A national plant protection service is replacing knapsack and tractor spraying on terraces and wet fields.
It asks for tenders for a battery-powered four-rotor crop sprayer, flown from its district stations.

1. Carry 30 litres (30 kg) of spray liquid. Yearly quantity: 1,200 aircraft.
2. Spray at least 7 litres a minute through the flat-fan tips that the stations stock: ISO 10625 size 015, 0.59 litres a minute at 3 bar.
3. Hover for at least 7 minutes with a full tank, and fly at up to 10 m/s, in air up to 45 °C.
4. Run on our 51.8 V, 30 Ah packs: 230 x 164 x 295 mm, 11.2 kg, with 5 mm guide keys on both flanks and downward contacts under a nose at the back. One gloved person changes a pack without tools.
5. Travel in a trailer bay 1,300 x 1,300 mm and 850 mm high. One person makes it ready without tools.
6. It must refuse to start if anything moved for transport isn't fully locked.
7. Without pack and liquid, weigh no more than 40 kg, for two people to lift.
8. Accept a 60 mm filling spout, and report the liquid left to within 1 litre. The tank comes out for washing.
9. Survive a full-load landing at twice its weight, taken on one side. Landed, the nozzles stay 200 mm above the ground.
10. Follow the terrain, and detect obstacles ahead and behind.
11. Withstand fertiliser, pesticides, rain, sun and hosing down.
12. A station mechanic repairs it with hand tools. Bids with fewer different spares score higher.
13. Price class: middle. It is working equipment, and neither the cheapest nor a showpiece.
14. The maker may be any established builder of farm equipment with its own machining, sheet-metal, welding and assembly shops, and regular suppliers of castings, forgings, mouldings, extrusions, composites, rubber, electronics and surface treatment.

---

**Weight, thrust and minutes in the air**

1. *Load cases.* I budget 40.6 kg with the pack, so 70.6 kg full. The rotors are sized to hover on 179 N each (4 x 179 / 9.81 = 73 kg). Full thrust is 343 N each, 1.98 times the full weight, and that is the worst load on an arm. The landing case puts 2 x 70.6 x 9.81 / 2 = 693 N on each of two legs.

2. *Large rotors on folding arms.* Rotors of 1,176 mm hover on 10.2 kW. The pack holds 51.8 x 30 = 1,554 Wh: 9.1 minutes, or 7.8 with 15% in reserve. Fixed arms would be simpler. But in a 1,300 mm bay, with nozzle valves reaching 180 mm outboard of the motors, they leave a 940 mm pitch and rotors of about 900 mm. Power rises as 1,176/900, and the time falls to about 6 minutes. So the arms fold.

3. *They fold flat, like a pinwheel.* An arm folded down would reach 660 + 95 = 755 mm below an axis that stands only 535 mm up. Folded flat, all four turn the same way, the side pair by 123 degrees and the end pair by 129. One set of arm pieces therefore serves every corner, apart from the blades, which come in two hands, and a radio antenna under each front arm. The price is an order of folding, each arm just ahead of the next.

4. *The tank hangs through the frame.* It is 476 mm deep without its neck. Standing on the frame it would reach 535 + 35 + 476 = 1,046 mm, and the bay is 850. Between the rails, its main body lies only 36 mm ahead of the rotors' common centre. The pack stands behind it.

**An arm that unlocks by hand and has no play**

5. *Lock.* A latch is quicker, but 0.1 mm of play across 50 mm moves the motor by 0.1 x 634 / 50 = 1.3 mm. I use a threaded sleeve, M60 x 3, that wedges on a 5 degree cone of the arm socket. Seven turns (21 mm) free it. It has 4 mm of take-up for wear, and an O-ring brakes it. An inductive switch at each sleeve lets go after 0.5 mm, a sixth of a turn, and the aircraft starts only with all four home.

6. *Arm.* A carbon tube of 50 x 46 mm carries 343 N x 542 mm = 186 N m where it leaves the knuckle: 53 MPa. The same tube in aluminium would weigh about 220 g more per arm.

7. *Frame.* Two 31.75 x 63.5 x 2 mm rails and three cross members are bolted between 3 mm plates. An arm's 229 N m, over 66.5 mm between the plates' middles, is 3.4 kN. Two 6 mm dowels on each face of a socket take it at about 61 MPa; the screws only clamp.

**Four direct drives**

8. *What each axis needs and has.*

| Axis | Needs | Has |
|---|---|---|
| Rotor, hover at 1,880 rpm | 10.8 N m | 12 N m rated |
| Rotor, full thrust at 2,600 rpm | 21 N m | 24 N m peak |
| Arm folds, locks, blade pivots | hand force | no drive; sleeve, claw or O-ring holds them |

   There is no gearbox to oil or seal. The lift passes through the lower of two 6002 bearings.

9. *Blades.* They fold too, on pivots 55 mm from the shaft, to lie along the arms. At full thrust one pulls about 0.24 kg x 0.26 m x (272/s)² = 4.6 kN. What that does to the root, hot and in fatigue, has still to be worked out. I mould them in PBT-GF30, since nylon takes up water and changes stiffness. The section is full inboard and nose-heavy outboard. I estimate flutter at 3,200 rpm when hot, against 2,600 in use; that still has to be tested.

**Thirty litres, evenly and to the last**

10. *Nozzles.* 7 / 0.59 = 11.9, so twelve: three on a bar under each motor, 136 mm apart, where the downwash carries the spray into the crop. At 4 bar they give about 8.2 litres a minute. Two bought diaphragm pumps share this; each can give up to 8 litres a minute or up to 5 bar, but not both at once.

11. *Tank.* It is rotation-moulded HDPE, about 34 litres to the brim, with flutes against bulging and a sump channel to the outlet. Blow moulding needs a dearer tool than 1,200 a year repays. The tank rests on two cradles and four load cells. Two screws stand free in its grooves, so they stop it lifting out without taking its weight.

**Standing on rough ground**

12. *Legs.* Each side is one bent tube, 25.4 x 2 mm, in 6061-T6. At the socket's mouth 693 N acts on a 111 mm lever: 77 N m, or 96 MPa. Braces tie the sides together.

**Current, signals and hoses through a fold**

13. Each arm draws 49 A in hover and 130 A at full thrust. Its leads and hose lie coiled in the tube, as slack for the fold, and a clamp in the arm socket keeps the pull off the power plugs. Plus and minus plugs have opposite contacts. The pack's guides have 0.25 mm of play and its socket 0.8, so the guides align it first. Boards are potted; pumps, avionics, camera and radars are bought to IP67.

**Making 1,200 a year**

- Arm sockets, knuckles, sleeves, motor mounts and bases: 4,800 of each repay die-casting dies. Only mating faces, threads and bores are machined, and outer walls need draft.
- Leg sockets: die-cast in two hands, 2,400 of each.
- Rails, members, braces and stems: sawn stock, drilled in jigs.
- Plates, cradles and blade clamps: laser-cut, then drilled or tapped. The tray and rear bracket are also folded.
- Nose, tail, chin and pods: injection-moulded ASA, for sun. Spray bars, clamps and guides: glass-filled nylon.
- Bought: motor windings and magnets, carbon tubes, pumps, flow meter, radars, camera, avionics, nozzles, bearings and A4 stainless screws.

**Assembly and service**

1. Set the rails on the floor plates' dowels; add members, posts and arm sockets; close with the decks and bolt through.
2. Join legs, braces and terrain radar, and bolt them under the frame.
3. Fit boards, load cells, cradles and avionics from above, and pumps and flow meter from below.
4. Build each arm complete, with motor, pod and spray bar. Pin it in its socket and plug in its leads.
5. Fit chin, nose and tail, then tank, pack and blades.

The pumps come out from below. The chin comes off first, and the nose, to unplug the pump leads. The tank lifts out after two screws, its self-closing coupling and the gauge plug.

**Check against the brief**

1. 30 litres: met, about 34 to the brim.
2. Flow: 8.2 litres a minute calculated, if each pump gives 4.1 at 4 bar. Its maker's curve has to show that; to be tested.
3. Hover: 7.8 minutes calculated with reserve, or 7.5 at the mass in point 7. Air at 45 °C takes √(318/288) = 1.05 times the power of air at 15 °C, which leaves 7.1. Hover, motor temperature and 10 m/s in heat are to be tested.
4. Pack: its 230 x 164 mm drops without tools into an opening of 234 x 173 mm; met for size. Its plug, latch and 600 A are my assumptions, to be checked against the buyer's drawing.
5. Bay: about 1,180 x 1,110 mm folded, over the nozzle valves, and 768 mm high; met. One person unfolds it without tools; the hand force at claws and sleeves is to be tested.
6. Start interlock: provided on all four arm locks; to be tested. Missed for the folding blades, which have no lock or switch and straighten as they spin. Meeting it takes a latch on each blade, sensed from the pod; I ask the buyer whether blades that straighten themselves may go without.
7. Lifting mass: 40.6 - 11.2 = 29.4 kg by budget. My sum of the pieces is about 4 kg higher, so near 33.5 kg; to be weighed. At that mass, hover with reserve falls to about 7.5 minutes, and the landing stress rises to about 102 MPa.
8. Spout: the strainer is 71 mm wide at its narrowest; met. Weighing to 1 litre: to be tested.
9. Landing: 96 MPa calculated. The socket's bolt holes leave 70% of the tube's modulus: nominally 102 / 0.7 = 146 MPa, against a yield of 240; drop test to follow. Nozzle tips stand 232 mm up; met.
10. Terrain and obstacle radars: fitted; range to be tested.
11. Chemicals and hosing: to be tested.
12. Repair: one arm design for four corners. Glued and pressed units, such as motors, are changed whole with hand tools. Different spares are still to be counted; times to be tested.
13. Price: not costed.

Weak spots that stay open: losing one rotor brings the aircraft down, and I ask the buyer whether it may fly on these terms. The flight controller must then stop the other three, and always keep the aircraft below 20 m and inside a boundary clear of people. It must stay as far inside as the aircraft could fall: speed x (1 s to notice + √(2 x height / 9.81)) + 1.6 m to the blade tips, and half as much again for wind and the push of the other rotors. At 20 m and 10 m/s that is (10 x 3.02 + 1.6) x 1.5 = 48 m; it is never less than 10 m or the height flown. Height counts here from the lowest ground inside the boundary, since terraces step down. The allowance for wind and push is to be tested. The motor feeds have no fuses, since a blown one would do the same, so the pack's protection must clear a short. But the pack can give 600 A for 30 s, which would burn one arm's leads, so each feed needs a fuse at the power board; its size, above the 130 A peak, has to be worked out. With a slack sleeve, the knuckle's lug carries the lift alone at an estimated 117 MPa, against a yield of 160. When a sleeve's switch lets go in flight, the flight controller so far only warns; it must land at once on about hover thrust, which would bring that stress down to 117 x 179 / 343 = 61 MPa.

Not yet in the model that follows:

- arm fuses, which hold up its release;
- the flight controller's rules for a lost rotor, a loosened sleeve, height and boundary, which hold it up too;
- blade latches, which hold it up unless the buyer agrees to go without.

design.py (build123d, millimetres) builds the pieces and their assembly, and ends with product, the parts list, where each made piece names the folder of its shop programs. Its other words: bodies: what moves as one, the first standing still; joins: how the copies of a body hold; joints: a tree, each at 0 in the pose drawn; stops: copies that meet at the end of a range; cables: drawn only; order: each copy with the way it comes from, and how far; show: about six seconds of the product at work; comes_out: pulls right out; yearly: how many are made in a year; spec: the ratings, loads, sizes and flows of such a product; drives: what moves each axis; tools: tool points with their payload; balances: it walks, flies, swims or balances. Part 1 of 5:

FILE: design.py
"""Four-rotor 30 litre crop sprayer: folding arms, plug-in battery, twelve pressure nozzles."""

import math
from functools import cache
from typing import NamedTuple

from build123d import *

# Heights are measured from the arm axis. On an arm, x runs outward and y to the side that it folds to.

# ---- Frame
ARM_HEIGHT = 535
CORNER_X, CORNER_Y = 182, 275
RAIL_W, RAIL_H, RAIL_WALL, RAIL_R = 31.75, 63.5, 2, 3  # 1 1/4 x 2 1/2 inch box tube
RAIL_LENGTH, END_MEMBER_LENGTH = 430, 256
RAIL_OUT = CORNER_X + RAIL_W / 2
MIDDLE_MEMBER_Y, MIDDLE_MEMBER_LENGTH = -176, 331
PLATE = 3.04
DECK_Z = RAIL_H / 2 + PLATE
NOSE_SEAM, TAIL_SEAM = 160, 131
FRONT_RAIL_BOLTS, REAR_RAIL_BOLTS = (-171, -204), (145, 204)
MEMBER_BOLTS = (-106, 0, 106)
RAIL_DOWELS, RAIL_DOWEL, SOCKET_DOWEL = (-188, 175), (8, 70), (6, 8)  # the dowels bear the shear of the lift, and the bolts only clamp
DOWEL_PLAY, DOWEL_SLOT = 0.1, (9.2, 8.2)
SPACER_D, SPACER_WALL, SPACER_L = 7.938, 1.2, RAIL_H - RAIL_WALL
RIVET_NUTS = {4: (6, 9, 0.8, 9), 6: (9, 13, 1.5, 12), 8: (11, 15, 1.5, 14)}  # hole, flange across and thick, length when set
DRAFT, SHUT_OFF, THIN_WALL, FACING_STOCK = 1, 3, 1.5, 0.4  # edges lean by the second where a mould's halves shut on each other; the stock is on cast faces that are machined

# ---- Fold and lock inside the sleeve
ARM_REACH = 660
TUBE_D, TUBE_WALL, TUBE_START, TUBE_END = 50, 2, 54, 688
PIN_AT, PIN_D, BUSH_D, BUSH_L, BUSH_FLANGE_D, BUSH_FLANGE = (26, 40), 12, 14, 17, 20, 1  # ISO 3547
EAR_R, EAR_GAP, LUG_D = 12, 52, 23
LUG_H = EAR_GAP - 2 * BUSH_FLANGE - 0.3
SOCKET_BACK, SOCKET_FRONT = -36, 38
SOCKET_SCREWS, SOCKET_DOWELS = [(u, v) for u in (-27, 11) for v in (-22, 22)], [(-8, v) for v in (-22, 22)]
HORN_D, HORN_START, HORN_END, HORN_TAPER = 63, 48, 66, 5  # the sleeve wedges on this cone, which takes up all play and holds it against turning
LEAD_IN, LEAD_IN_ANGLE = 3.5, 15  # on horn and sleeve: they draw in an arm that is 3 degrees short
BARREL_D, NECK_D, CABLE_WAY_D = 56, 48, 39
LOCK_THREAD, LOCK_PITCH, LOCK_TRAVEL = 60, 3, 21
LOCK_TAKE_UP, LOCK_PLAY = 4, 0.07  # free travel for play and wear before the sleeve's rim meets the lug; its throat runs on the knuckle's land, so that the wedge can't tilt it
LOCK_CORD, LOCK_GROOVE = 2.5, (70.5, 74)  # an O-ring on the knuckle brakes the sleeve, and keeps spray out of its thread
SLEEVE_D, SLEEVE_START, SLEEVE_END, SLEEVE_FLUTES = 73, 50, 118, 10
CROSS_PIN_AT, CROSS_PIN_D, CROSS_PIN_L = 62, 4, 55
SIDE_FOLD, END_FOLD = 123, 129
SIDE_HOLDER_Y, END_HOLDER_X = 26, 119
CLAW_W, CLAW_D, CLAW_FOOT, CLAW_MOUTH, POST_D, POST_SPIGOT_D = 18, 80, 40, 40, 15.875, 10
COIL_START, COIL_PITCH, COIL_R, HOSE_EXIT = 74, 84, 19.5, (210, 9)  # cables and hose lie coiled in the tube, as slack for the fold

# ---- Motor, from its own axis
MOTOR_D, MOTOR_FOOT_D, MOTOR_Z = 145, 100, 42.5
RING_Z, RING_TOP, BELL_TOP, BELL_VENTS, BELL_DIMPLES = 52, 77, 91, 16, 24
STATOR_D, STATOR_BORE, STATOR_Z, STATOR_H, SLOTS, POLES = 133, 88, 55, 18, 36, 42
SHAFT_D, BEARING_D, BEARING_W, BEARING_Z = 15, 32, 9, (46, 67)  # 6002-2RS
TOWER_TOP = BEARING_Z[1] + BEARING_W
PRELOAD_GAP, PILOT_D, PILOT_H = 1.5, 8.5, 1.5
PHASE_RING_R, PHASE_RING_Z, PHASE_LANES = 57, 50.5, (-11, 11, 17)  # the leads reach the winding from below, clear of all that turns
COLLAR_D, HUB_POST_D = 22, 16
HUB_SEAT_D, HUB_Z = 56, BELL_TOP + 2  # the propeller's faced seat; it holds the blade bolts' tips 2.5 over the roof
MOTOR_SCREWS = [(u, v) for u in (-24, 24) for v in (-32, 32)]  # on an 80 mm circle
MOUNT_FROM, MOUNT_TO, MOUNT_WALL, MOUNT_FLANGE, SLIT = -76, 34, 3.5, 5, 1
CAP_SCREWS = [(u, v) for u in (-66, 0) for v in (-32, 32)]
LOCATING_SCREW_AT, LOCATING_SCREW_Z = -58, 31

# ---- Propeller
PROPELLER_D, BLADE_PIVOT = 1176, 55
BLADE_LEAD, BLADE_LAG, BLADE_STOW = 141, 126, (96, -84)
LOWER_CLAMP, UPPER_CLAMP, ROOT_H, ROOT_D, BLADE_WASHER, PIVOT_D = 9.53, 7.94, 16, 40, 1, 12
BLADE_Z = HUB_Z + LOWER_CLAMP + BLADE_WASHER + ROOT_H / 2
UPPER_CLAMP_Z = BLADE_Z + ROOT_H / 2 + BLADE_WASHER
HUB_SCREWS = [(u, v) for u in (-11, 11) for v in (-19, 19)]
# radius, leading edge, trailing edge, rise, pitch angle, thickness; the tip rises 4 mm more than a stiffer blade's, so that the spinning mass balances most of the lift
BLADE_ROWS = [(62, 18.3, -18.3, 0, 0, 5.4), (82, 18, -19.5, 0, 3, 5.4), (100, 20, -25, 0, 10, 5.6), (120, 25, -39, 1, 17, 6), (142, 29, -55, 2, 19, 6.3), (168, 31, -63, 4, 19, 6.4), (205, 32, -63, 6, 18, 6.4),
              (255, 32, -60, 8.5, 16.5, 6.4), (320, 30, -56, 11, 14.5, 6.4), (390, 27, -50, 13, 13, 6.3), (460, 22, -43, 14, 11.5, 6.2), (525, 17, -36, 14, 10.5, 5.8), (PROPELLER_D / 2, 11, -29, 14, 10, 5)]
BLADE_TAILS = ((170, 0.5), (390, 3.5))  # radius, and how fast the section thins behind: full inboard for stiffness, nose-heavy outboard, so that even hot and at 10 m/s it doesn't flutter below 3,200 rpm
BLADE_LAND, BLADE_RIBS, ROOT_PLAY, ROOT_FILLET, ROOT_CORES = 0.8, range(-10, 11, 5), 0.2, 3, (10.2, 17.8, 2.2, 9)
NECK_LAND, NECK_END = 4.6, 150  # the neck leaves the root ring at a tangent, with blunt edges that thin out up to that radius
CORD, GLAND = 2, 1.6  # an O-ring and the depth of its seat

# ---- Pod, controller and spray bar, from the motor's axis
# along the arm, half width, top, floor, the flank's inward curl, height of the scoop's edge, its depth at the floor, the floor's corner, the shoulder's width
POD_ROWS = [(-134, 42.5, 44, -37, 0, 0, 0, 10, 11), (-104, 42.5, 44, -37, 0, 0, 0, 10, 11), (-88, 43, 44, -37, 0, 1, 12, 6, 11), (-76, 46, 44.5, -37, 0, 2, 15, 6, 12), (-56, 57, 45, -37, 2, 4, 23, 6, 14),
            (-34, 65, 45, -37, 4, 5, 27, 6, 16), (-12, 67.5, 45, -37, 5, 5, 26, 6, 16), (14, 65, 45, -37, 5, 1, 21, 6, 16), (34, 61, 45, -37, 5, -7, 15, 7, 17), (45, 58.5, 45, -36.5, 5, -15, 8, 9, 20),
            (54, 56, 44.5, -36, 5, -19, 0, 15, 22), (76, 50, 42, -32.5, 5, -16, 0, 20, 28), (98, 43, 36, -24, 5, -8, 0, 20, 28), (120, 36, 31, -15, 5, 1, 0, 20, 28)]
POD_BACK, POD_TIP, POD_PANEL_R = -157, 95, (72, 130)  # the panel on the tip bulges with these radii, across and upright
POD_SEAM, POD_WALL, POD_DRAFT, POD_EDGE = 22, 2, 2, 5  # tub and lid part at their widest line
POD_NECK, POD_TOP, POD_FLOOR = POD_ROWS[0][1], max(row[2] for row in POD_ROWS), POD_ROWS[0][3]
POD_BOSS_D, POD_BOSS_Z = 62, -45
POD_SCREWS, POD_WELL_D = [(-15, -54), (-15, 54)], 9
LID_SCREW_AT, LID_TAB, LID_NOTCH = (-127, 10), (5.8, 5.8), 38
POD_HOSE_IN, POD_HOSE_OUT = (-31, -19), (55, 0)
ESC_AT, ESC_L, ESC_W, ESC_TOP, ESC_FINS = -232, 144, 54, 56, 9
ESC_CASE_L, ESC_ROOF, ESC_CEILING, ESC_BOARD_Z, ESC_BOARD = 138, 50, 46.5, 42, (136, 49, 1.6)
ESC_CHANNEL, ESC_SLOT_PLAY = (13.5, 47.8), 0.5  # outside that width the ceiling rises to that height, 1.5 clear of the tallest capacitors
ESC_BANDS, ESC_BAND_W, ESC_LUG_Z, ESC_SCREWS, ESC_SCREW_Z = (-28, 28), 22, -32, (-60, 60), 30
STEM_SCREWS = [(u, v) for u in (-12, 12) for v in (-12, 12)]
STEM_Z, STEM_SOCKET_END, STEM_D, STEM_TOP, STEM_END = -35, -93, 14.287, -52, -196
STEM_PIN_Z, CROSS_Z, BAR_SOCKET_TOP = -80, -178, -134
BAR_Z, BAR_H, BAR_AHEAD, NOZZLE_PITCH, NOZZLE_THREAD, NOZZLE_FLATS = -217, 15, 23, 136, 14, 12
SPANNER_ROOM = 13  # round the middle nozzle's nut
VALVE_Z, NOZZLE_CAP_Z, NOZZLE_TIP_Z = -258, -275, -303

# ---- Landing gear
LEG_D, LEG_WALL, LEG_BEND_R = 25.4, 2, 57
LEG_TOP = -8  # along the arm
LEG_SOCKET_D, LEG_SOCKET_FLAT, LAND_DRAFT = 33, 17.9, 0.6
LEG_SEAT, LEG_SOCKET_L, LEG_FLANGE, LEG_BOLTS = 8, 52, 6, (24, 42)
TRACK, FOOT_D, FOOT_BORE, FOOT_W, FOOT_Y = 600, 48, 24.8, 26, 276
SKID_Z = FOOT_D / 2 - ARM_HEIGHT
ARCH_RISE, ARCH_FOOT, ARCH_TOP = 88, 232, 142
BRACE_D, BRACE_Y, BRACE_Z = 17.462, 328, -316
BRACE_SEAT, BRACE_BOLT_AT, CLAMP_BOLTS = 17, 36, (26, -30)

# ---- Covers
COVER_WALL, COVER_HALF, COVER_HEM, COVER_DRAFT = 2.5, 202, -47, 0.6
NOSE_TIP, NOSE_TOP, NOSE_CORNER_R, NOSE_EDGE, NOSE_ROOF_R, NOSE_CREST = 335, 126, 52, 10, 2000, 175  # the roof's crest lies so far behind the seam
NOSE_ROOF = [(0, 2.5, 1800), (147, -5, 20), (161, -16, 14), (225, -31)]  # across, below the top: a crowned panel that steps down to both shoulders
FACE_HALF, FACE_TOP, FACE_CROWN, FACE_CORNER_R, FACE_FOOT, FACE_LEAN = 168, 96, 6, 21, 36, 7  # the middle line of the frame round the face, which leans back from its foot
FRAME_W, FRAME_PROUD, FRAME_END = 10, 3, 44
SCOOPS, SCOOP_Z = [(-56, 14), (100, 18)], (-17, 19)  # in the band under the face: where each starts, and at what angle it runs to its door
TAIL_TIP, TAIL_TOP, TAIL_CORNER_R, TAIL_ROOF_R, TAIL_CREST = 326, 128, 72, 1400, 200
DOOR_X, DOOR_Y, DOOR_R, NOSE_DOOR_TOP, TAIL_DOOR_TOP = (-151, 158), -242, 14, 37.5, 39.5
NOSE_SCREWS, TAIL_SCREWS, COVER_SCREW_Z = 188, 180, (-16, 16)
RTK_AT, RTK_POST_D, RTK_POST_TOP = (167, -243), 30, 142
TAIL_DECK_HALF, TAIL_DECK_Z = 124, 86
CHIN_HALF, CHIN_FRONT, CHIN_BACK, CHIN_Z, CHIN_DRAFT = 161, -329, -161, -128, 1.5
CHIN_FLANGE, CHIN_SCREWS = 3.5, [(x, y) for x in (-172, 172) for y in (-186, -218)]
CAMERA_SCREWS = [(x, z) for x in (-24, 24) for z in (-68, -88)]
RADAR_SIZE, RADAR_Z, RADAR_SCREWS = (92, 40, 75), -136, [(x, z) for x in (-34, 34) for z in (-2, -28)]
BRACKET, GASKET = 2.28, 1.5

# ---- Tank
TANK_PROFILE = [(70, -294, 14), (97, -254, 14), (159, -246, 20), (159, 48, 6), (211, 48, 14), (211, 118, 30), (196, 163, 20)]
SUMP = [(15, -313, 13), (21, -294, 6)]  # a channel along the floor, which the outlet empties
TANK_FRONT, TANK_BACK, TANK_WINGS, TANK_WALL, TANK_EDGE = -156, 84, 126, 3, 11
TANK_PARTING, TANK_TOP, TANK_BROW = -23, TANK_PROFILE[-1][1], 142
NECK_AT, NECK_TILT, NECK_D_TANK, NECK_L, NECK_FLARE, MOUTH_D = (-190, 198), 32, 102, 28, 15, 84
NECK_PITCH, NECK_TURNS, NECK_THREAD_Z = 6, 2, -21  # the round, right-hand thread of neck and cap, and where it starts under the lip; both taper by the draft, so the cap draws tight
NECK_RIDGE, CAP_RIDGE, RIDGE_CREST, RIDGE_R, RIDGE_FLANK, CAP_PLAY = 1.5, 1, 1.8, 0.5, 25, 0.3  # the cap's ridge is as high as PP strips off a core, and its play takes the scatter of the neck's shrinkage
FILL_CAP_D, FILL_CAP_H, CAP_RIBS, CAP_WAIST, CAP_WAIST_D = 121, 33, 30, (5, 18), 111
GAUGE_X, GAUGE_Z, OUTLET_Y, OUTLET_Z, NICHE_D = 50, 170, -108, -295, 52
FRONT_FLUTES, BACK_FLUTES, FLUTE_DEPTH = (80, 5, -88), (15, -55, -125, -195), 18  # heights of the ribs that keep the walls from bulging
PORT_D, PORT_PITCH, PORT_HOLE, PORT_FLANGE, PORT_L = 20, 1.5, 25, 3, 22
LOAD_CELLS = [(x, y) for x in (-CORNER_X, CORNER_X) for y in (TANK_PARTING - 90, TANK_PARTING + 90)]
TANK_LOCK_Y, TANK_GROOVE = -60, 15
CRADLE, CRADLE_X, CRADLE_HALF, TANK_LUG = 4.76, (163, 202), 106, (172, 30, 12)  # a lug under each shoulder: out to x, half length, depth

# ---- Battery and electrics under the covers
BATTERY_HALF, BATTERY_Y, BATTERY_Z = 115, (92, 256), (-150, 145)
BATTERY_KEY_Y, TRAY, HAND_ROOM = 175, 1.9, 33
TRAY_SCREWS = [(x, y) for x in (-134, 134) for y in (148, 202)]
BATTERY_KEY, GUIDE_PLAY, PLUG_PLAY = 5, 0.25, 0.8  # the guides meet the pack before its plug meets the socket
GUIDE_WALL, GUIDE_FLARE, GUIDE_TOP, GUIDE_SCREWS = 4, 60, 81, [(133, y) for y in (-11, 11)]
POWER_BOARD, POWER_BOARD_Y, POWER_BOARD_Z = (186, 50, 2), 287, 46
POWER_BOARD_SCREWS = [(x, y) for x in (-50, 50) for y in (-19, 19)]
ARM_PADS = [(88, y) for y in (-16.5, -5.5, 5.5, 16.5)]  # on each side: the rear arm's pair, then the front arm's
SOCKET_BLADE, SOCKET_BLADE_X = (3, 18), 22
POWER_PLUGS = {"rear left": (61, -9), "front left": (61, 9), "rear right": (-61, -9), "front right": (-61, 9), "feed": (74, -10), "trunk": (-74, -10), "rear radar": (-74, 10)}
POWER_CANS, POWER_FUSE, POWER_CLAMP, RADAR_WAY = [(-48, 0), (48, 0)], (74, 10), (-26, 20.5), (-136, 238)
SPRAY_PLUGS = {"trunk": (-45, 17), "camera": (-30, 15), "front radar": (-15, 15), "terrain radar": (0, 15), "front right lock": (15, 15), "front left lock": (30, 15), "left pump": (45, 15),
               "flight controller": (-45, 3), "flow meter": (-30, -2), "feed": (30, 0), "right pump": (-45, -15), "radio": (-30, -16), "gauge": (-15, -15),
               **{f"cell {n + 1}": (15 * n, -15) for n in range(4)}, "rear right lock": (22, -31), "rear left lock": (37, -31)}
ESC_POWER_PADS, ESC_SIGNAL_PAD, ESC_PHASE_PADS = [(-52, 5.25), (-52, -5.25)], (-61, 0), [(-27.5, -7), (5.5, 0), (38.5, 7)]
PHASE_Z, PHASE_PLUG_AT, PHASE_PLUG_L, PHASE_PITCH = 31, -130, 22, 9  # the motor's plug lies on the tube in the pod, from the motor's axis
ESC_CANS = [(52.5 - 13.5 * k, y) for k in range(8) for y in (-16.8, 16.8)]
ESC_COLUMNS, ESC_ROWS, ESC_SHUNT_Y = (11, 22), (9.5, -4.6), -15.6  # a half bridge's transistors, from its phase terminal
SPRAY_BOARD, SPRAY_BOARD_AT, SPRAY_CAN = (110, 84, 1.6), (92, -222), (46, 0)
SPRAY_BOARD_PEGS, SPRAY_EARS = [(x, y) for x in (-51, 51) for y in (-38, 38)], [(x, y) for x in (-62, 62) for y in (-22, 22)]
STANDOFF_H, DAMPER_H, EAR, SPRAY_RIM = 20, 16, 2.5, -5
SPRAY_BOARD_Z = DECK_Z + STANDOFF_H + EAR + SPRAY_RIM  # of the face that the plugs stand on
TUB_WALL, TUB_GAP = 2, 1  # the trays in which the boards are potted
CAN_ROOM, PLUG_ROOM, PLUG_H = (13, 11), (14, 13), 16  # what a capacitor and a sealed signal plug take
LEAD_SOCKET_D, LEAD_SOCKET_H, LEAD_HOLE, LEAD_AXIS, LEAD_PLUG_L, LEAD_KEY = 8.5, 12, 4.5, 17, 17, 2
CONTACT_D, CONTACT_L, LATCH, LATCH_BARB = 6, 10, 1.1, 0.6
POWER_D, PHASE_D, SIGNAL_D, COAX_D, HOSE_D = 6.5, 5, 3, 2.2, 8
BAY_Y, GROMMET_D, PLUG_WAY = -225, 22, 18  # every hole that a sealed unit's lead passes lets its plug through
PUMP_OUTLET_X, PUMP_INLET, PUMP_LEAD_X = 30, (56, -64), 135
PUMP_X, PUMP_SCREWS, PUMP_MOUNT, PUMP_FOOT = 82, [(x, y) for x in (-8, 38) for y in (-30.5, 30.5)], 8, 3.5

UP, DOWN = Vector(0, 0, 1), Vector(0, 0, -1)
ALONG_X, ALONG_Y = Plane.YZ, Plane(origin=(0, 0, 0), x_dir=(-1, 0, 0), z_dir=(0, 1, 0))
ALONG_MINUS_Y = Plane.XZ
TAP_PITCH = {3: 0.5, 4: 0.7, 5: 0.8, 6: 1, 8: 1.25}
CLEARANCE = {3: 3.4, 4: 4.5, 5: 5.5, 6: 6.6, 8: 9}


# ======== Features


def tan(degrees):
    return math.tan(math.radians(degrees))


def outline(*corners):
    """A face through corners (x, y) or (x, y, radius)."""
    face = Face(Wire.make_polygon([c[:2] for c in corners]))
    for radius in {c[2] for c in corners if c[2:] and c[2]}:
        face = face.fillet_2d(radius, [face.vertices().sort_by_distance((*c[:2], 0))[0] for c in corners if c[2:] == (radius,)])
    return face


def oblong(x0, x1, y0, y1, radius=0):
    return outline((x0, y0, radius), (x1, y0, radius), (x1, y1, radius), (x0, y1, radius))


def both_sides(corners):
    """Corners on +x, and their mirror images."""
    return [*corners, *((-c[0], *c[1:]) for c in reversed(corners) if c[0])]


def both_flanks(corners):
    """Corners on +y, and their mirror images."""
    return [*corners, *((c[0], -c[1], *c[2:]) for c in reversed(corners) if c[1])]


def pad(faces, start, end, draft=0, on=Plane.XY, mode=Mode.ADD):
    """Extrudes a face, or a list of them, from start to end along the plane's normal; draft narrows it toward the end."""
    faces, over = faces if isinstance(faces, list) else [faces], Rot(180 * (end < start), 0, 0)
    if not draft:
        return extrude([on.offset(start) * face for face in faces], end - start, dir=on.z_dir, mode=mode)
    upright = [Face.make_rect(2000, 2000).intersect(over * face).faces()[0] for face in faces]
    solids = [Solid.extrude_taper(face, (0, 0, abs(end - start)), draft) for face in upright]
    return add([on.offset(start).location * over * (s if s.center().Z > 0 else s.mirror(Plane.XY)) for s in solids], mode=mode)


def round_about(radius, count, start=0):
    """Places (x, y) evenly spaced on a circle."""
    return [tuple(Vector(radius, 0).rotate(Axis.Z, start + 360 * k / count))[:2] for k in range(count)]


def fanned(face, count, start=0):
    """Copies of a face, evenly spaced about the origin."""
    return [Rot(0, 0, start + 360 * k / count) * face for k in range(count)]


def boss(d, start, end, at=((0, 0),), draft=0, on=Plane.XY, mode=Mode.ADD):
    """Round bosses or pockets, d across at start."""
    height, foot = abs(end - start), (Align.CENTER, Align.CENTER, Align.MIN)
    with Locations([on.location * Pos(x, y, start) * Rot(180 * (end < start), 0, 0) for x, y in at]):
        if draft:
            Cone(d / 2, d / 2 - height * tan(draft), height, align=foot, mode=mode)
        else:
            Cylinder(d / 2, height, align=foot, mode=mode)


def spin(corners, on=Plane.XY, mode=Mode.ADD):
    """Revolves corners (radius, height) about the plane's normal."""
    return revolve(on.location * (Plane.XZ * outline(*corners)), Axis(on.origin, on.z_dir), mode=mode)


def inside_corners(part, longer):
    """The sharp inside edges over that length."""
    return [edge for edge in sharp_edges(part, 40) if edge.length > longer and edge.is_interior]


def sharp_edges(part, least=15):
    """The edges at which two faces meet at an angle."""
    normals = {}
    for face in part.faces():
        for edge in face.edges():
            normals.setdefault(edge, []).append(face.normal_at(edge @ 0.5))
    return ShapeList(edge for edge, pair in normals.items() if len(pair) == 2 and pair[0].get_angle(pair[1]) > least)


class Drilled(NamedTuple):
    """A hole from its mouth along a way; depth is that of its full diameter."""
    at: tuple
    along: tuple
    d: float
    depth: float
    tap: float = 0
    tap_depth: float = 0
    pitch: float = 0
    countersink: float = 0
    ream: float = 0


def tapped(at, along, size, depth, pitch=0):
    lead = pitch or TAP_PITCH[size]
    return Drilled(at, along, round(size - lead, 1), depth + 2 * lead, size, depth, pitch)


def dowel_hole(at, along, d, thickness, press=False):
    """Right through, with a lead-in: reamed for a press, or drilled for a slip fit."""
    return Drilled(at, along, d - 0.2 if press else d + DOWEL_PLAY, thickness + 1, countersink=d + 0.8, ream=d - 0.02 if press else 0)


def drill(holes):
    bits = []
    for h in holes:
        wide, tip = (h.ream or h.d) / 2, h.d / 2 / tan(59)
        thread = [(h.tap / 2, h.tap_depth), (wide, h.tap_depth)] if h.tap else []
        top = h.tap / 2 or wide
        mouth = [(h.countersink / 2, 0), (top, h.countersink / 2 - top)] if h.countersink else [(top, 0)]
        section = Plane.XZ * outline((0, 0), *mouth, *thread, (wide, h.depth), (0, h.depth + tip))
        bits.append(seat(h.at, h.along) * Solid.revolve(section, 360, Axis.Z))
    if bits:
        add(bits, mode=Mode.SUBTRACT)


def seat(at, facing=UP):
    """The place of a screw or nut that bears at a point, with its head facing that way."""
    return Plane(origin=at, z_dir=facing).location


def point(place, x=0, y=0, z=0):
    return (place * Pos(x, y, z)).position


def way(place, x=0, y=0, z=0):
    return point(place, x, y, z) - place.position


# ======== Where the parts stand

BODY = Pos(0, 0, ARM_HEIGHT)
HALF_TURNS = [Rot(0, 0, 0), Rot(0, 0, 180)]
QUADRANTS = [(1, -1), (1, 1), (-1, 1), (-1, -1)]
CORNERS = [Pos(x * CORNER_X, y * CORNER_Y) * Rot(0, 0, math.degrees(math.atan2(y, x))) for x, y in QUADRANTS]
ARMS = [BODY * corner for corner in CORNERS]
MOTORS = [arm * Pos(ARM_REACH, 0, 0) for arm in ARMS]
ESCS = [motor * Pos(ESC_AT, 0, 0) for motor in MOTORS]
HUBS = [motor * Rot(0, 0, 90) for motor in MOTORS]
PIVOTS = [[hub * turn * Pos(BLADE_PIVOT, 0, BLADE_Z) for turn in HALF_TURNS] for hub in HUBS]
BARS = [Pos(motor.position) * Rot(0, 0, 180 * (y > 0)) for motor, (x, y) in zip(MOTORS, QUADRANTS)]
NOZZLES = [Pos(point(bar, along, -BAR_AHEAD)) * Rot(0, 0, 180 * (x < 0)) for bar, (x, y) in zip(BARS, QUADRANTS) for along in (-NOZZLE_PITCH, 0, NOZZLE_PITCH)]
NECK = Plane(origin=(NECK_AT[0], TANK_PARTING, NECK_AT[1]), x_dir=(0, 1, 0), z_dir=(-tan(NECK_TILT), 0, 1))
PHASE_RISES = [(-math.sqrt(PHASE_RING_R**2 - v**2), v) for v in PHASE_LANES]
OUTLET_FACE = Plane(origin=(0, OUTLET_Y, OUTLET_Z), x_dir=(1, 0, 0), z_dir=(0, -1, 0))

LEG_HEAD = point(CORNERS[1], LEG_TOP, 0, -DECK_Z)
LEG_LEAN = Vector((TRACK / 2 - LEG_HEAD.X) / (LEG_HEAD.Z - SKID_Z), (BRACE_Y - LEG_HEAD.Y) / (LEG_HEAD.Z - BRACE_Z), -1)


def on_leg(z, x=1, y=1):
    """The point of a leg's axis at that height, in quadrant x, y."""
    p = LEG_HEAD + LEG_LEAN * (LEG_HEAD.Z - z)
    return Vector(p.X * x, p.Y * y, p.Z)


def leg_plane(z, x=1, y=1):
    """z runs up the leg, and x toward the other side of the aircraft."""
    up = (on_leg(0, x, y) - on_leg(-1, x, y)).normalized()
    inward = Vector(-x, 0, 0)
    return Plane(origin=on_leg(z, x, y), x_dir=inward - up * inward.dot(up), z_dir=up)


def folded_axis(arm, angle):
    """A point on the tube of an arm that is folded so far, and the tube's direction."""
    place = CORNERS[arm] * Pos(*PIN_AT) * Rot(0, 0, angle) * Pos(0, -PIN_AT[1])
    return place.position, way(place, x=1)


# ======== Covers


def hem_and_seam(seam, past=0, mode=Mode.ADD):
    """The room that a hood may take: ahead of its seam and above its hem, which rises toward the tip."""
    pad(outline((past - seam, COVER_HEM - past), (-seam - 300, COVER_HEM - past + 300 * tan(SHUT_OFF)), (-seam - 300, 200), (past - seam, 200)), -250, 250, 0, ALONG_X, mode)


def hood_plan(seam, tip, corner_r, inset):
    """Nose and tail from above, pointing to -y: flanks that draw in ahead of the doors, round corners and a bowed front."""
    half, bow, knee = COVER_HALF - inset, 30, DOOR_Y + 10
    door = half + (knee + seam) * tan(COVER_DRAFT)
    corner = door - (tip - bow + knee) * tan(SHUT_OFF)
    flank = [(corner, inset + bow - tip), (door, knee), (half + 20 * tan(COVER_DRAFT), 20 - seam)]
    with BuildSketch() as plan:
        with BuildLine():
            Polyline(*both_sides(flank))
            ThreePointArc((-corner, inset + bow - tip), (0, inset - tip), flank[0])
        make_face()
        fillet(plan.vertices().group_by(Axis.Y)[1], 60 - inset)
        fillet(plan.vertices().group_by(Axis.Y)[0], corner_r - inset)
    return plan.sketch.face()


def doors(top):
    """Arches over the arm sockets at both corners of a hood, with rounded feet, and the slot for the arm holder's post."""
    half, hem = POST_D / 2 + 1.5, COVER_HEM + 150 * tan(SHUT_OFF)
    pad(oblong(END_HOLDER_X - half, END_HOLDER_X + half, -90, half, half - 0.5), 345, 290, DRAFT, ALONG_MINUS_Y, Mode.SUBTRACT)
    with BuildPart() as arches:
        for jamb in DOOR_X:
            out = math.copysign(1, jamb)
            arch = outline((out * 260, top), (jamb, top, DOOR_R), (jamb, hem + 3, DOOR_R), (jamb - out * 20, hem - 8), (jamb - out * 20, -90), (out * 260, -90))
            pad(arch, -DOOR_Y - 20, 345, -COVER_DRAFT, ALONG_MINUS_Y)
        pad(outline((-350, top + 20), (DOOR_Y, top + 0.5, DOOR_R), (DOOR_Y, hem - 1, DOOR_R), (DOOR_Y + 19, hem - 12), (DOOR_Y + 19, -80), (-350, -80)), -250, 250, 0, ALONG_X, Mode.INTERSECT)
    add(arches.part, mode=Mode.SUBTRACT)


def face_outline(grown, foot):
    """The nose's face from ahead, out to the middle of its frame and so much further."""
    half, top = FACE_HALF + grown, FACE_TOP + grown
    with BuildSketch() as face:
        with BuildLine():
            Polyline((-half, top - FACE_CROWN), (-half, foot), (half, foot), (half, top - FACE_CROWN))
            ThreePointArc((half, top - FACE_CROWN), (0, top), (-half, top - FACE_CROWN))
        make_face()
        fillet(face.vertices().group_by(Axis.Y)[-1], FACE_CORNER_R + grown)
    return face.sketch.face()


def nose_frame(inset):
    """The raised frame round the face."""
    half = FRAME_W / 2 - inset
    with BuildSketch() as band:
        add(face_outline(half, FRAME_END + inset))
        add(face_outline(-half, 0), mode=Mode.SUBTRACT)
        fillet(band.vertices().group_by(Axis.Y)[0], half - 1)
    with BuildPart() as frame:
        pad(band.sketch.face(), NOSE_TIP + 5, 262, -DRAFT, ALONG_MINUS_Y)
        pad(hood_plan(NOSE_SEAM, NOSE_TIP, NOSE_CORNER_R, inset - FRAME_PROUD), 0, NOSE_TOP, mode=Mode.INTERSECT)
        fillet([edge for edge in sharp_edges(frame.part) if edge.center().Y < -280], 3.5 - inset)
    return frame.part


def nose_face(inset):
    """What is taken off the nose inside its frame."""
    with BuildPart() as face:
        pad(face_outline(0, FACE_FOOT - 4), NOSE_TIP + 5, 290, DRAFT, ALONG_MINUS_Y)
        pad(hood_plan(NOSE_SEAM, NOSE_TIP, NOSE_CORNER_R, inset - 6 * tan(FACE_LEAN)), FACE_FOOT - 6, NOSE_TOP, FACE_LEAN, mode=Mode.SUBTRACT)
    return face.part


def scoop(start, angle, inset):
    """A hollow with soft sides in the nose's band, which deepens toward the door; the longer one clears the folded lock sleeve."""
    (low, high), more = SCOOP_Z, inset * 0.4
    trough = outline((-15, low - 22 - more), (inset, low - more, 16 + inset), (inset, high + more, 16 + inset), (-15, high + 22 + more))
    with BuildPart() as hollow:
        pad(trough, -math.copysign(30, start), math.copysign(160, start), on=Plane(Pos(start, start**2 / 1330 - NOSE_TIP) * Rot(0, 0, math.copysign(angle, start)) * ALONG_X.location))
    return hollow.part


@cache
def nose_form(inset=0):
    """The nose's outside; inset gives the room inside."""
    axis = Axis((0, NOSE_CREST - NOSE_SEAM, NOSE_TOP - NOSE_ROOF_R), (1, 0, 0))
    with BuildSketch(Plane.XZ.offset(-axis.position.Y)) as section:
        rise = NOSE_TOP + NOSE_CREST**2 / (2 * NOSE_ROOF_R)
        add(outline(*both_sides([*((x, rise + z, *r) for x, z, *r in NOSE_ROOF), (NOSE_ROOF[-1][0], -100)])))
        if inset:
            offset(amount=-inset)
    with BuildPart() as form:
        pad(hood_plan(NOSE_SEAM, NOSE_TIP, NOSE_CORNER_R, inset), COVER_HEM - 10, NOSE_TOP + 20)
        revolve(section.sketch.face(), axis, 12, mode=Mode.INTERSECT)
        fillet([e for e in sharp_edges(form.part) if e.center().Z > 60 and e.center().Y < 10 - NOSE_SEAM], NOSE_EDGE - inset)
        hem_and_seam(NOSE_SEAM, 6 * bool(inset), Mode.INTERSECT)
        add(nose_face(inset), mode=Mode.SUBTRACT)
        add([scoop(*sizes, inset) for sizes in SCOOPS], mode=Mode.SUBTRACT)
        add(nose_frame(inset))
    return form.part


def cover_holes(y):
    return [Drilled((side * (COVER_HALF + 1), -y, z), (-side, 0, 0), CLEARANCE[4], 6) for side in (-1, 1) for z in COVER_SCREW_Z]


RTK_POSTS = [(side * RTK_AT[0], RTK_AT[1]) for side in (-1, 1)]


@cache
def nose_moulding():
    with BuildPart() as posts:
        boss(RTK_POST_D, RTK_POST_TOP, 70, RTK_POSTS, -1.5)
        boss(RTK_POST_D - 5, RTK_POST_TOP, 70, RTK_POSTS, 0.6, mode=Mode.SUBTRACT)
    with BuildPart() as nose:
        add(nose_form())
        add(posts.part)
        add(nose_form(COVER_WALL), mode=Mode.SUBTRACT)
        boss(10, RTK_POST_TOP, 60, RTK_POSTS, 0.6, mode=Mode.SUBTRACT)
        doors(NOSE_DOOR_TOP)
    return nose.part


def make_nose():
    with BuildPart() as nose:
        add(nose_moulding())
        drill(cover_holes(NOSE_SCREWS))
    return nose.part


@cache
def tail_form(inset=0):
    """The tail's outside, pointing to -y; inset gives the room inside."""
    shoulder = [(230 - inset * 1.4, -60), (230 - inset * 1.4, TAIL_TOP - 82), (120 - inset * 1.4, TAIL_TOP + 28)]
    with BuildPart() as form:
        pad(hood_plan(TAIL_SEAM, TAIL_TIP, TAIL_CORNER_R, inset), COVER_HEM - 10, TAIL_TOP + 20)
        with Locations((0, TAIL_CREST - TAIL_SEAM, TAIL_TOP - math.sqrt(TAIL_ROOF_R**2 - TAIL_CREST**2))):
            Sphere(TAIL_ROOF_R - inset, rotation=(0, 90, 90), mode=Mode.INTERSECT)
        pad(outline(*both_sides(shoulder)), TAIL_SEAM - 30, TAIL_TIP + 10, 1.5, ALONG_MINUS_Y, Mode.INTERSECT)
        fillet([e for e in sharp_edges(form.part) if e.center().Z > 50 and e.center().Y < 10 - TAIL_SEAM], 10 - inset)
        hem_and_seam(TAIL_SEAM, 6 * bool(inset), Mode.INTERSECT)
        half, floor = TAIL_DECK_HALF + inset, TAIL_DECK_Z - inset
        trough = ALONG_MINUS_Y.offset(345) * outline(*both_sides([(half + 4, floor - 4, 10 + inset), (half + 34, floor + 70)]))
        extrude(trough, 240, dir=(0, 1, tan(1.5)), mode=Mode.SUBTRACT)
        fillet([e for e in sharp_edges(form.part, 12) if e.center().Z > 60 and e.center().Y < -TAIL_SEAM - 5], 5 - inset)
    return form.part


def battery_opening():
    """The plan of the bay in the tail's deck, with the window for the battery's plug."""
    side, back = BATTERY_HALF + 3, -BATTERY_Y[1] - 2
    return outline(*both_sides([(side + 4, 20 - TAIL_SEAM), (side + 3.4, -BATTERY_KEY_Y - 10), (side, -BATTERY_KEY_Y - 16), (side - 0.8, back, 8), (48, back, 4), (47, -POWER_BOARD_Y - 20, 5)]))


@cache
def tail_moulding():
    with BuildPart() as tail:
        add(tail_form())
        add(tail_form(COVER_WALL), mode=Mode.SUBTRACT)
        pad(battery_opening(), 60, 150, mode=Mode.SUBTRACT)
        doors(TAIL_DOOR_TOP)
    return tail.part


def make_tail():
    with BuildPart() as tail:
        add(tail_moulding())
        drill(cover_holes(TAIL_SCREWS))
    return tail.part


def make_cover_gasket():
    with BuildPart() as gasket:
        pad(oblong(-26, 26, -10, 10, 3), 0, GASKET)
        boss(RIVET_NUTS[4][1] + 0.5, 0, GASKET, [(z, 0) for z in COVER_SCREW_Z], mode=Mode.SUBTRACT)
    return gasket.part


CHIN_FACE = Plane(origin=(0, CHIN_FRONT, -DECK_Z), x_dir=(1, 0, 0), z_dir=(0, -1, -tan(CHIN_DRAFT))).location * Pos(0, DECK_Z, 0)
SUCTION_HOLES, CHIN_DRAIN, PURGE_HOLE, TERRAIN_HOLE = [(x, -306) for x in (-59, 59)], (0, -200), (-10, -262), (0, -283)
SENSOR_LEADS = (-78, -106)
CHIN_HOLES = [Drilled(point(CHIN_FACE, x, z, 1), way(CHIN_FACE, z=-1), CLEARANCE[4], 5) for x, z in CAMERA_SCREWS]
CHIN_HOLES += [Drilled((x, y, -DECK_Z), DOWN, 3.6, CHIN_FLANGE + 1) for x, y in CHIN_SCREWS]  # ISO 273 coarse


@cache
def chin_form(inset=0):
    half, front, back = CHIN_HALF - inset, CHIN_FRONT + inset, CHIN_BACK - inset
    with BuildPart() as form:
        pad(outline(*both_sides([(half, back, 30 - inset), (half, front + 24, 30 - inset), (55, front, 200)])), -DECK_Z, CHIN_Z - 5, CHIN_DRAFT)
        belly = [(half + 3, 0), (half + 3, CHIN_Z + 8 + inset, 46 - inset), (0, CHIN_Z + inset, 900)]
        pad(outline(*both_sides(belly)), 150, 340, 0, ALONG_MINUS_Y, Mode.INTERSECT)
        fillet([e for e in sharp_edges(form.part, 4) if e.center().Z < -DECK_Z - 5], 12 - inset)
    return form.part


def leg_notches(mode=Mode.SUBTRACT):
    """The chin's rim stands clear of the front leg sockets."""
    for side in (-1, 1):
        pad(oblong(*sorted((side * 128, side * 175)), -318, -229), -20, -52, 3, mode=mode)
        pad(oblong(*sorted((side * 146, side * 174)), -290, -262), -21, -84, 3, mode=mode)


@cache
def chin_moulding():
    with BuildPart() as chin:
        add(chin_form())
        for side in (-1, 1):
            pad(oblong(*sorted((side * 150, side * 176.5)), -226, -178, 3), -DECK_Z, -DECK_Z - CHIN_FLANGE, DRAFT)
        fillet([edge for edge in inside_corners(chin.part, 10) if abs(edge.center().Z + DECK_Z + CHIN_FLANGE) < 0.1], 1.5)
        add(chin_form(COVER_WALL), mode=Mode.SUBTRACT)
        leg_notches()
        boss(13, CHIN_Z - 5, CHIN_Z + 15, SUCTION_HOLES, mode=Mode.SUBTRACT)
        boss(5, CHIN_Z - 5, CHIN_Z + 15, [CHIN_DRAIN, PURGE_HOLE], mode=Mode.SUBTRACT)
        boss(PLUG_WAY, CHIN_Z - 5, CHIN_Z + 15, [TERRAIN_HOLE], mode=Mode.SUBTRACT)
    return chin.part


def make_chin():
    with BuildPart() as chin:
        add(chin_moulding())
        drill(CHIN_HOLES + CHIN_CABLE_HOLES)
    return chin.part


CHIN_CABLE_HOLES = [Drilled(point(CHIN_FACE, 0, z, 1), way(CHIN_FACE, z=-1), PLUG_WAY, 5) for z in SENSOR_LEADS]


# ======== Tank


def tank_block(profile, back, inset):
    """A length of the tank's section, from its front wall back, with round edges."""
    with BuildSketch() as section:
        add(outline(*both_sides(profile)))
        if inset:
            offset(amount=-inset)
    with BuildPart() as block:
        pad(section.sketch.face(), inset - back, -TANK_FRONT - inset, 0, ALONG_MINUS_Y)
        if back > TANK_BACK:  # the battery stands between two wings
            bay = BATTERY_HALF + 9 + inset
            pad(oblong(-bay, bay, TANK_BACK + 1 - inset, 200, 14 + inset), 0, 200, mode=Mode.SUBTRACT)
        fillet(sharp_edges(block.part), TANK_EDGE - inset)
        if back > TANK_BACK:  # the brow slopes to the nose
            split(bisect_by=Plane(origin=(0, TANK_FRONT, TANK_BROW), z_dir=(0, 1, -1)).offset(inset))
            fillet(sharp_edges(block.part, 3), 8 - inset)
    return block.part


def hollow(wall, half, low, high, depth, inset):
    """Sinks a panel or flute with flanks of 45 degrees into a wall, which is given as a plane."""
    grown = [(out, out + inset * tan(22.5)) for out in (0, depth + inset + 1)]
    loft([wall.offset(out - depth - inset) * oblong(-half - more, half + more, low - more, high + more, min(10, (high - low) / 2 - 1) + more) for out, more in grown], mode=Mode.SUBTRACT)


def tank_lug(inset):
    """The corner under the shoulder on +x, with the lug that drops into the cradle's notch; its foot tapers as a lead-in."""
    (waist, shoulder), (tip, half, depth) = TANK_PROFILE[3][:2], TANK_LUG
    wall, under = waist - inset, shoulder + inset
    plan = lambda z, less: Plane.XY.offset(z) * oblong(waist - 8, tip - less, TANK_PARTING - half + less, TANK_PARTING + half - less)
    with BuildPart() as corner:
        loft([plan(under + 1, inset), plan(shoulder - CRADLE + inset * 0.2, inset), plan(shoulder - depth + inset, 3 + inset * 0.66)], ruled=True)
        pad(outline((waist - 12, shoulder - 24), (wall, shoulder - 24), (wall, under), (tip + 12, under), (tip + 12, shoulder + 12), (waist - 12, shoulder + 12)), -TANK_PARTING - half - 12, -TANK_PARTING + half + 12, 0, ALONG_MINUS_Y)
        if inset:
            fillet([edge for edge in corner.edges() if edge.is_interior], inset + 1)
    return corner.part


def neck_thread(wall, height, start, on=Plane.XY):
    """A thread that stands so high on a drafted wall of that radius at z = 0, outward or (negative) inward; both its ends run out into the wall."""
    out, sunk, run_out, last = math.copysign(1, height), 0.4, 30, 360 * NECK_TURNS
    ridge = Plane.XZ * outline(*both_flanks([(-out * sunk, RIDGE_CREST / 2 + (abs(height) + sunk) * tan(RIDGE_FLANK)), (height, RIDGE_CREST / 2, RIDGE_R)]))
    sections = []
    for angle in range(-run_out, last + run_out + 1, 10):
        z, past = start + NECK_PITCH * angle / 360, max(-angle, angle - last, 0) / run_out
        sections.append(on.location * Rot(0, 0, angle) * Pos(wall - z * tan(DRAFT) - (height + out * sunk) * past**3, 0, z) * ridge)
    loft(sections)


@cache
def tank_form(inset=0):
    """The tank's outside; inset gives the room inside."""
    waist, shoulder = TANK_PROFILE[3][:2]
    neck, top, shift = NECK_D_TANK / 2 - inset, TANK_TOP - inset, inset * 0.4
    with BuildPart() as form:
        add(tank_block(TANK_PROFILE[4:], TANK_WINGS, inset))
        spin([(0, -inset), (neck + inset * tan(DRAFT), -inset, 4 - inset), (neck + NECK_L * tan(DRAFT), -NECK_L), (neck + NECK_FLARE, -96), (0, -96)], NECK)
        fillet([edge for edge in sharp_edges(form.part) if edge.center().Y > TANK_PARTING - 80], 6 + inset)
        add(tank_block([*SUMP, *TANK_PROFILE[:3], (waist, shoulder + 40, 14)], TANK_BACK, inset))
        spin([(0, GAUGE_Z - inset), (23 - shift, GAUGE_Z - inset, 6 - inset), (30 - shift, top, 4 + inset), (36, top), (36, top - 9), (0, top - 9)], Plane(origin=(GAUGE_X, TANK_PARTING, 0)))
        if inset:  # the wall keeps its thickness round the hollow corner under the wings
            x, y = waist - TANK_EDGE, TANK_BACK - TANK_EDGE
            corner = (oblong(TANK_EDGE - inset - 1, TANK_EDGE, 0, inset + 1) - Pos(TANK_EDGE, 0) * Face(Wire.make_circle(inset))).faces()[0]
            flank, back = Pos(x, y, shoulder) * (Plane.XZ * corner), Pos(x, y, shoulder) * (Plane.YZ * corner)
            run = Solid.extrude(flank, (0, TANK_FRONT + TANK_EDGE - y, 0)).fuse(Solid.revolve(flank, 90, Axis((x, y, 0), UP)), Solid.extrude(back, (BATTERY_HALF + 13 - x, 0, 0)))
            add([run, run.mirror(Plane.YZ)])
        add([tank_lug(inset), tank_lug(inset).mirror(Plane.YZ)])
        front, panel = ALONG_MINUS_Y.offset(-TANK_FRONT), (-146, -30)
        hollow(front, 124, *panel, 6, inset)
        for z in FRONT_FLUTES:
            hollow(front.offset(-6 * (panel[0] < z < panel[1])), 96, z - 5, z + 5, FLUTE_DEPTH - 3, inset)
        for z in BACK_FLUTES:
            hollow(ALONG_Y.offset(TANK_BACK), 108, z - 5, z + 5, FLUTE_DEPTH, inset)
        niche = NICHE_D / 2 + inset  # the outlet lies within the tank's plan, and lifts out with it
        spin([(0, -inset), (niche, -inset, 2 + inset), (niche + 1, 60), (0, 60)], OUTLET_FACE, Mode.SUBTRACT)
        for side in (-1, 1):  # grooves for the lock screws
            floor, mouth = waist - TANK_GROOVE - inset, TANK_GROOVE + 8 + inset * 1.4
            groove = [(waist + 4, -mouth), (floor, -4 - shift, 3 + inset), (floor, 4 + shift, 3 + inset), (waist + 4, mouth)]
            pad(outline(*((side * x, *rest) for x, *rest in groove)), -200, 200, 0, ALONG_MINUS_Y, Mode.SUBTRACT)
        if not inset:
            neck_thread(neck, NECK_RIDGE, NECK_THREAD_Z, NECK)
    return form.part


TANK_PORTS = [Drilled((GAUGE_X, TANK_PARTING, GAUGE_Z), DOWN, PORT_HOLE, 6), Drilled((0, OUTLET_Y, OUTLET_Z), (0, 1, 0), PORT_HOLE, 6)]


def make_tank():
    with BuildPart() as tank:
        add(tank_form())
        add(tank_form(TANK_WALL), mode=Mode.SUBTRACT)
        boss(MOUTH_D, 1, -6, on=NECK, mode=Mode.SUBTRACT)
        drill(TANK_PORTS)
    return tank.part


CRADLE_HOLES = [Drilled((x, y - TANK_PARTING, CRADLE), DOWN, CLEARANCE[5], CRADLE + 1, countersink=11.2) for x, y in LOAD_CELLS if x > 0]


def make_cradle(holes=CRADLE_HOLES):
    """Spreads the tank's weight over two load cells, and locates it by its lug."""
    (inner, outer), (tip, half, depth) = CRADLE_X, TANK_LUG
    return plate(outline(*both_flanks([(tip + 2, half + 0.5, 1), (inner, half + 0.5, 2), (inner, CRADLE_HALF, 5), (outer, CRADLE_HALF, 5)])), taps=holes, thickness=CRADLE)


CAP_SEAL = 2
FILL_CAP_TOP = CAP_SEAL * 0.8 + 3

FILL_CAP_RIM = FILL_CAP_TOP - FILL_CAP_H


CAP_ROOF, CAP_BORE = FILL_CAP_TOP - 3, NECK_D_TANK / 2 + NECK_RIDGE + CAP_PLAY
CAP_THREAD_Z = NECK_THREAD_Z - RIDGE_CREST - (CAP_RIDGE - CAP_PLAY) * tan(RIDGE_FLANK)  # the seal draws it up against the underside of the neck's
CAP_INSIDE = [(0, FILL_CAP_RIM), *((CAP_BORE - z * tan(DRAFT), z) for z in (FILL_CAP_RIM, CAP_ROOF)), (19.5, CAP_ROOF), (15.5, CAP_ROOF + 6), (0, CAP_ROOF + 6)]


def make_fill_cap():
    """z = 0 is the lip of the tank's neck."""
    r, neck, top, rim = FILL_CAP_D / 2, CAP_WAIST_D / 2, FILL_CAP_TOP, FILL_CAP_RIM
    low, high = (rim + z for z in CAP_WAIST)
    with BuildPart() as cap:
        spin([(0, top + 6), (17, top + 6, 2), (21, top), (r - 0.4, top, 2), (r - 0.1, high + 2), (neck, high), (neck, low), (r - 0.1, low - 2), (r, rim), (0, rim)])
        pad(fanned(outline(*both_flanks([(neck + 0.1, 4.6, 0.8), (r + 2, 5.3)])), CAP_RIBS), top + 1, high - 1, DRAFT, mode=Mode.SUBTRACT)
        spin(CAP_INSIDE, mode=Mode.SUBTRACT)
        neck_thread(CAP_BORE, -CAP_RIDGE, CAP_THREAD_Z)
    return cap.part


def make_cap_seal():
    with BuildPart() as seal:
        spin([(45.5, 0), (CAP_BORE + 0.2, 0), (CAP_BORE + 0.2, CAP_SEAL), (45.5, CAP_SEAL)])
    return seal.part


STRAINER_WALL = 1.4
STRAINER_INSIDE = [(0, -56.4), (35.5, -56.4, 1.5), (40.1, STRAINER_WALL)]


def make_strainer():
    """A basket that hangs in the neck."""
    with BuildPart() as strainer:
        spin([(45, STRAINER_WALL), (45, 0), (41.6, 0), (37, -58, 3), (0, -58), *STRAINER_INSIDE])
        pad(fanned(oblong(11, 31, -0.8, 0.8), 18), -59, -56, mode=Mode.SUBTRACT)
    return strainer.part


# ======== Pod


def even(rows, count):
    """Rows at even steps of their first size, on curves that pass through the given ones and never overshoot them."""
    rates = [[(q - p) / (b[0] - a[0]) for p, q in zip(a, b)] for a, b in zip(rows, rows[1:])]
    slopes = [rates[0], *([2 * p * q / (p + q) if p * q > 0 else 0 for p, q in zip(a, b)] for a, b in zip(rates, rates[1:])), rates[-1]]
    out = []
    for at in (rows[0][0] + (rows[-1][0] - rows[0][0]) * k / (count - 1) for k in range(count)):
        k = max(n for n, row in enumerate(rows[:-1]) if row[0] <= at)
        step = rows[k + 1][0] - rows[k][0]
        t = (at - rows[k][0]) / step
        out.append([(1 - t)**2 * ((1 + 2 * t) * a + t * step * p) + t**2 * ((3 - 2 * t) * b + (t - 1) * step * q) for a, b, p, q in zip(rows[k], rows[k + 1], slopes[k], slopes[k + 1])])
    return out


def flanked(*curves):
    """The face between a flank, given as Bezier curves end to end, and its mirror image."""
    flank = [Edge.make_bezier(*points) for points in curves]
    flats = [Edge.make_line(p, (-p.X, p.Y)) for p in (curves[0][0], curves[-1][-1])]
    return Face(Wire([flats[0], *flank, flats[1], *(edge.mirror(Plane.YZ) for edge in flank)]))


def tub_section(u, half, top, floor, curl, crease, scoop, corner, shoulder, inset):
    """A flat floor, and drafted flanks that curl inward; below the crease the scoop draws them in further. It runs a little past the seam."""
    down = Vector(-tan(POD_DRAFT), -1)
    rim = Vector(half - inset, POD_SEAM) - down * (1 + inset)
    drop = rim.Y - crease - inset * math.tan(math.atan2(scoop, crease - floor) / 2)
    flank = [*(rim + down * drop * k / 3 for k in range(3)), rim + down * drop - (curl * (drop / (rim.Y - floor))**3, 0)]
    edge, onward = flank[-1], flank[-1] - flank[-2]
    keel = edge + onward * (floor + inset - edge.Y) / onward.Y - (scoop * (edge.Y - floor - inset) / (crease - floor), 0)
    foot = keel - (corner - inset, 0)
    return ALONG_X.offset(u) * flanked(flank, [edge, keel + (edge - keel).normalized() * (corner - inset) * 0.45, keel + (foot - keel) * 0.45, foot])


def lid_section(u, half, top, floor, curl, crease, scoop, corner, shoulder, inset):
    """A flat top between round shoulders. It runs a little past the seam."""
    up, crown = Vector(-tan(POD_DRAFT), 1), Vector(half - shoulder, top - inset)
    rim, ease = Vector(half - inset, POD_SEAM) - up * (1 + inset / 4), 0.45 * (min(shoulder, top - POD_SEAM) - inset)
    return ALONG_X.offset(u) * flanked([rim, rim + up * (crown.Y - rim.Y - ease), crown + (0.55 * (shoulder - inset), 0), crown])


@cache
def pod_form(section, inset=0):
    """The outside of the tub or of the lid; inset gives the room inside."""
    sections, (across, upright) = [section(*row, inset) for row in even(POD_ROWS, 52)], POD_PANEL_R
    with BuildSketch(Plane.XZ) as beyond:
        add(oblong(35, 130, -60, 60))
        with Locations((across - upright, POD_SEAM)):
            Circle(upright - inset, mode=Mode.SUBTRACT)
    with BuildPart() as form:
        loft(sections)
        add(Pos(POD_TIP - across, 0) * Rot(0, 0, -80) * Solid.revolve(beyond.sketch.face(), 160, Axis.Z), mode=Mode.SUBTRACT)
        extrude(sections[0], POD_ROWS[0][0] - POD_BACK + 5, dir=(-1, 0, 0))
        split(bisect_by=Plane(origin=(POD_BACK + inset, 0, POD_SEAM), z_dir=(1, 0, tan(POD_DRAFT if section is tub_section else -POD_DRAFT))))
        for end in (0, -1):
            fillet([edge for edge in form.faces().sort_by(Axis.X)[end].edges() if abs(edge.center().Z - POD_SEAM) > 4], POD_EDGE - inset)
        if section is tub_section:
            r, floor = POD_BOSS_D / 2 - inset * 0.6, POD_FLOOR + inset
            spin([(0, floor + 3), (r + 3, floor + 3), (r + 3, floor + 0.3), (r, floor - 0.5, 1.5 + inset), (r - 4, POD_BOSS_Z + inset, 4 - inset), (0, POD_BOSS_Z + inset)])
    return form.part


def tube_slot(mode=Mode.SUBTRACT):
    """The way for the tube in the tub's back."""
    r, top = TUBE_D / 2 + 0.5, POD_SEAM + 5
    half = lambda z: r / math.cos(math.radians(SHUT_OFF)) + z * tan(SHUT_OFF)
    pad(outline(*both_sides([(half(top), top), (half(-r), -r, r - 0.5)])), POD_BACK - 40, POD_BACK + 10, 0, ALONG_X, mode)


def lead_notch(mode=Mode.SUBTRACT):
    """The way for the controller's leads in the lid's back."""
    pad(outline(*both_sides([(TUBE_D / 2 + 3, POD_SEAM - 5), (TUBE_D / 2 - 2, LID_NOTCH, 6)])), POD_BACK - 40, POD_BACK + 10, 0, ALONG_X, mode)


def lid_seats():
    """Where the two lid screws bear on the tub's flanks."""
    u, z = LID_SCREW_AT
    return [seat((u, side * (POD_NECK - (POD_SEAM - z) * tan(POD_DRAFT)), z), (0, side, -tan(POD_DRAFT))) for side in (-1, 1)]


POD_HOLES = [*(Drilled(point(s, z=1), way(s, z=-1), 3.2, 4) for s in lid_seats()), Drilled((POD_BACK - 3, *POD_HOSE_IN), (1, 0, 0), 9, 10)]
LID_HOLES = [Drilled(point(s, z=-2), way(s, z=-1), 2.3, 8) for s in lid_seats()]


@cache
def pod_moulding():
    with BuildPart() as room:
        add(pod_form(tub_section, POD_WALL))
        boss(POD_WELL_D + 3, SLIT / 2, POD_FLOOR, POD_SCREWS, -DRAFT, mode=Mode.SUBTRACT)
    with BuildPart() as pod:
        add(pod_form(tub_section))
        add(room.part, mode=Mode.SUBTRACT)
        split(bisect_by=Plane.XY.offset(POD_SEAM), keep=Keep.BOTTOM)
        boss(POD_WELL_D, SLIT / 2 - POD_WALL, POD_FLOOR, POD_SCREWS, -DRAFT, mode=Mode.SUBTRACT)
        boss(CLEARANCE[4], SLIT / 2, -3, POD_SCREWS, mode=Mode.SUBTRACT)
        tube_slot()
        boss(23, POD_BOSS_Z, POD_BOSS_Z + 3, mode=Mode.SUBTRACT)
        boss(9, POD_FLOOR - 1, POD_FLOOR + 6, [POD_HOSE_OUT], mode=Mode.SUBTRACT)
    return pod.part


def make_pod():
    with BuildPart() as pod:
        add(pod_moulding())
        drill(POD_HOLES)
    return pod.part


@cache
def lid_moulding():
    (u, z), (wide, thick) = LID_SCREW_AT, LID_TAB
    flank = lambda height: POD_NECK - POD_WALL + 0.02 + (height - POD_SEAM) * tan(POD_DRAFT)
    with BuildPart() as tabs:  # snug inside the tub's flanks, for the screws
        loft([Plane.XY.offset(height) * oblong(u - wide / 2 - more, u + wide / 2 + more, flank(z) - thick - more, flank(height)) for height, more in ((z - 4, 0), (POD_TOP, 0.4))])
        mirror(about=Plane.XZ)
    with BuildPart() as lid:
        add(pod_form(lid_section))
        add(pod_form(lid_section, POD_WALL) - tabs.part, mode=Mode.SUBTRACT)
        split(bisect_by=Plane.XY.offset(POD_SEAM))
        add(tabs.part.split(Plane.XY.offset(POD_SEAM), Keep.BOTTOM))
        boss(MOTOR_FOOT_D + 1.5, POD_TOP - 5, POD_TOP + 1, mode=Mode.SUBTRACT)
        for u_lead, v in PHASE_RISES:  # notches for the motor's leads
            pad(oblong(u_lead - 4, -40, v - 3.5, v + 3.5, 3), POD_TOP + 1, POD_TOP - 5, mode=Mode.SUBTRACT)
        lead_notch()
    return lid.part


def make_pod_lid():
    with BuildPart() as lid:
        add(lid_moulding())
        drill(LID_HOLES)
    return lid.part


# ======== Propeller


def blade_sections(count=25):
    """Evenly spaced rows, on a cubic through the blade's listed ones."""
    rows, first, last = [], BLADE_ROWS[0][0], BLADE_ROWS[-1][0]
    for radius in (first + (last - first) * k / (count - 1) for k in range(count)):
        near = sorted(BLADE_ROWS, key=lambda row: abs(math.log(row[0] / radius)))[:4]
        weights = [math.prod((radius - other[0]) / (row[0] - other[0]) for other in near if other is not row) for row in near]
        rows.append([sum(w * size for w, size in zip(weights, column)) for column in zip(*near)])
    return rows


def aerofoil(radius, lead, trail, rise, pitch, thickness):
    """A section of the blade, with a land at both edges."""
    (inboard, full), (outboard, slim) = BLADE_TAILS
    steps, tail = [k / 8 for k in range(9)], full + (slim - full) * min(max((radius - inboard) / (outboard - inboard), 0), 1)
    crest, land = 1 / (1 + 2 * tail), BLADE_LAND + (NECK_LAND - BLADE_LAND) * (max(NECK_END - radius, 0) / (NECK_END - BLADE_ROWS[0][0]))**2

    def skin(share, sign):
        points = []
        for f in (step**2 for step in steps):
            y, fullness = lead + (trail - lead) * f, math.sqrt(f / crest) * ((1 - f) / (1 - crest))**tail
            points.append((y, rise + y * tan(pitch) + sign * (land / 2 + share * (thickness - land) * fullness)))
        return points

    camber = 0.5 + 0.3 * min(radius - BLADE_ROWS[0][0], 80) / 80
    back, face = skin(camber, 1), skin(1 - camber, -1)
    with BuildSketch() as section:
        with BuildLine():
            add(Edge.make_spline([Vector(p) for p in back], parameters=steps))
            Line(back[-1], face[-1])
            add(Edge.make_spline([Vector(p) for p in face], parameters=steps))
            Line(face[0], back[0])
        make_face()
    return ALONG_X.offset(radius - BLADE_PIVOT) * section.sketch.face()
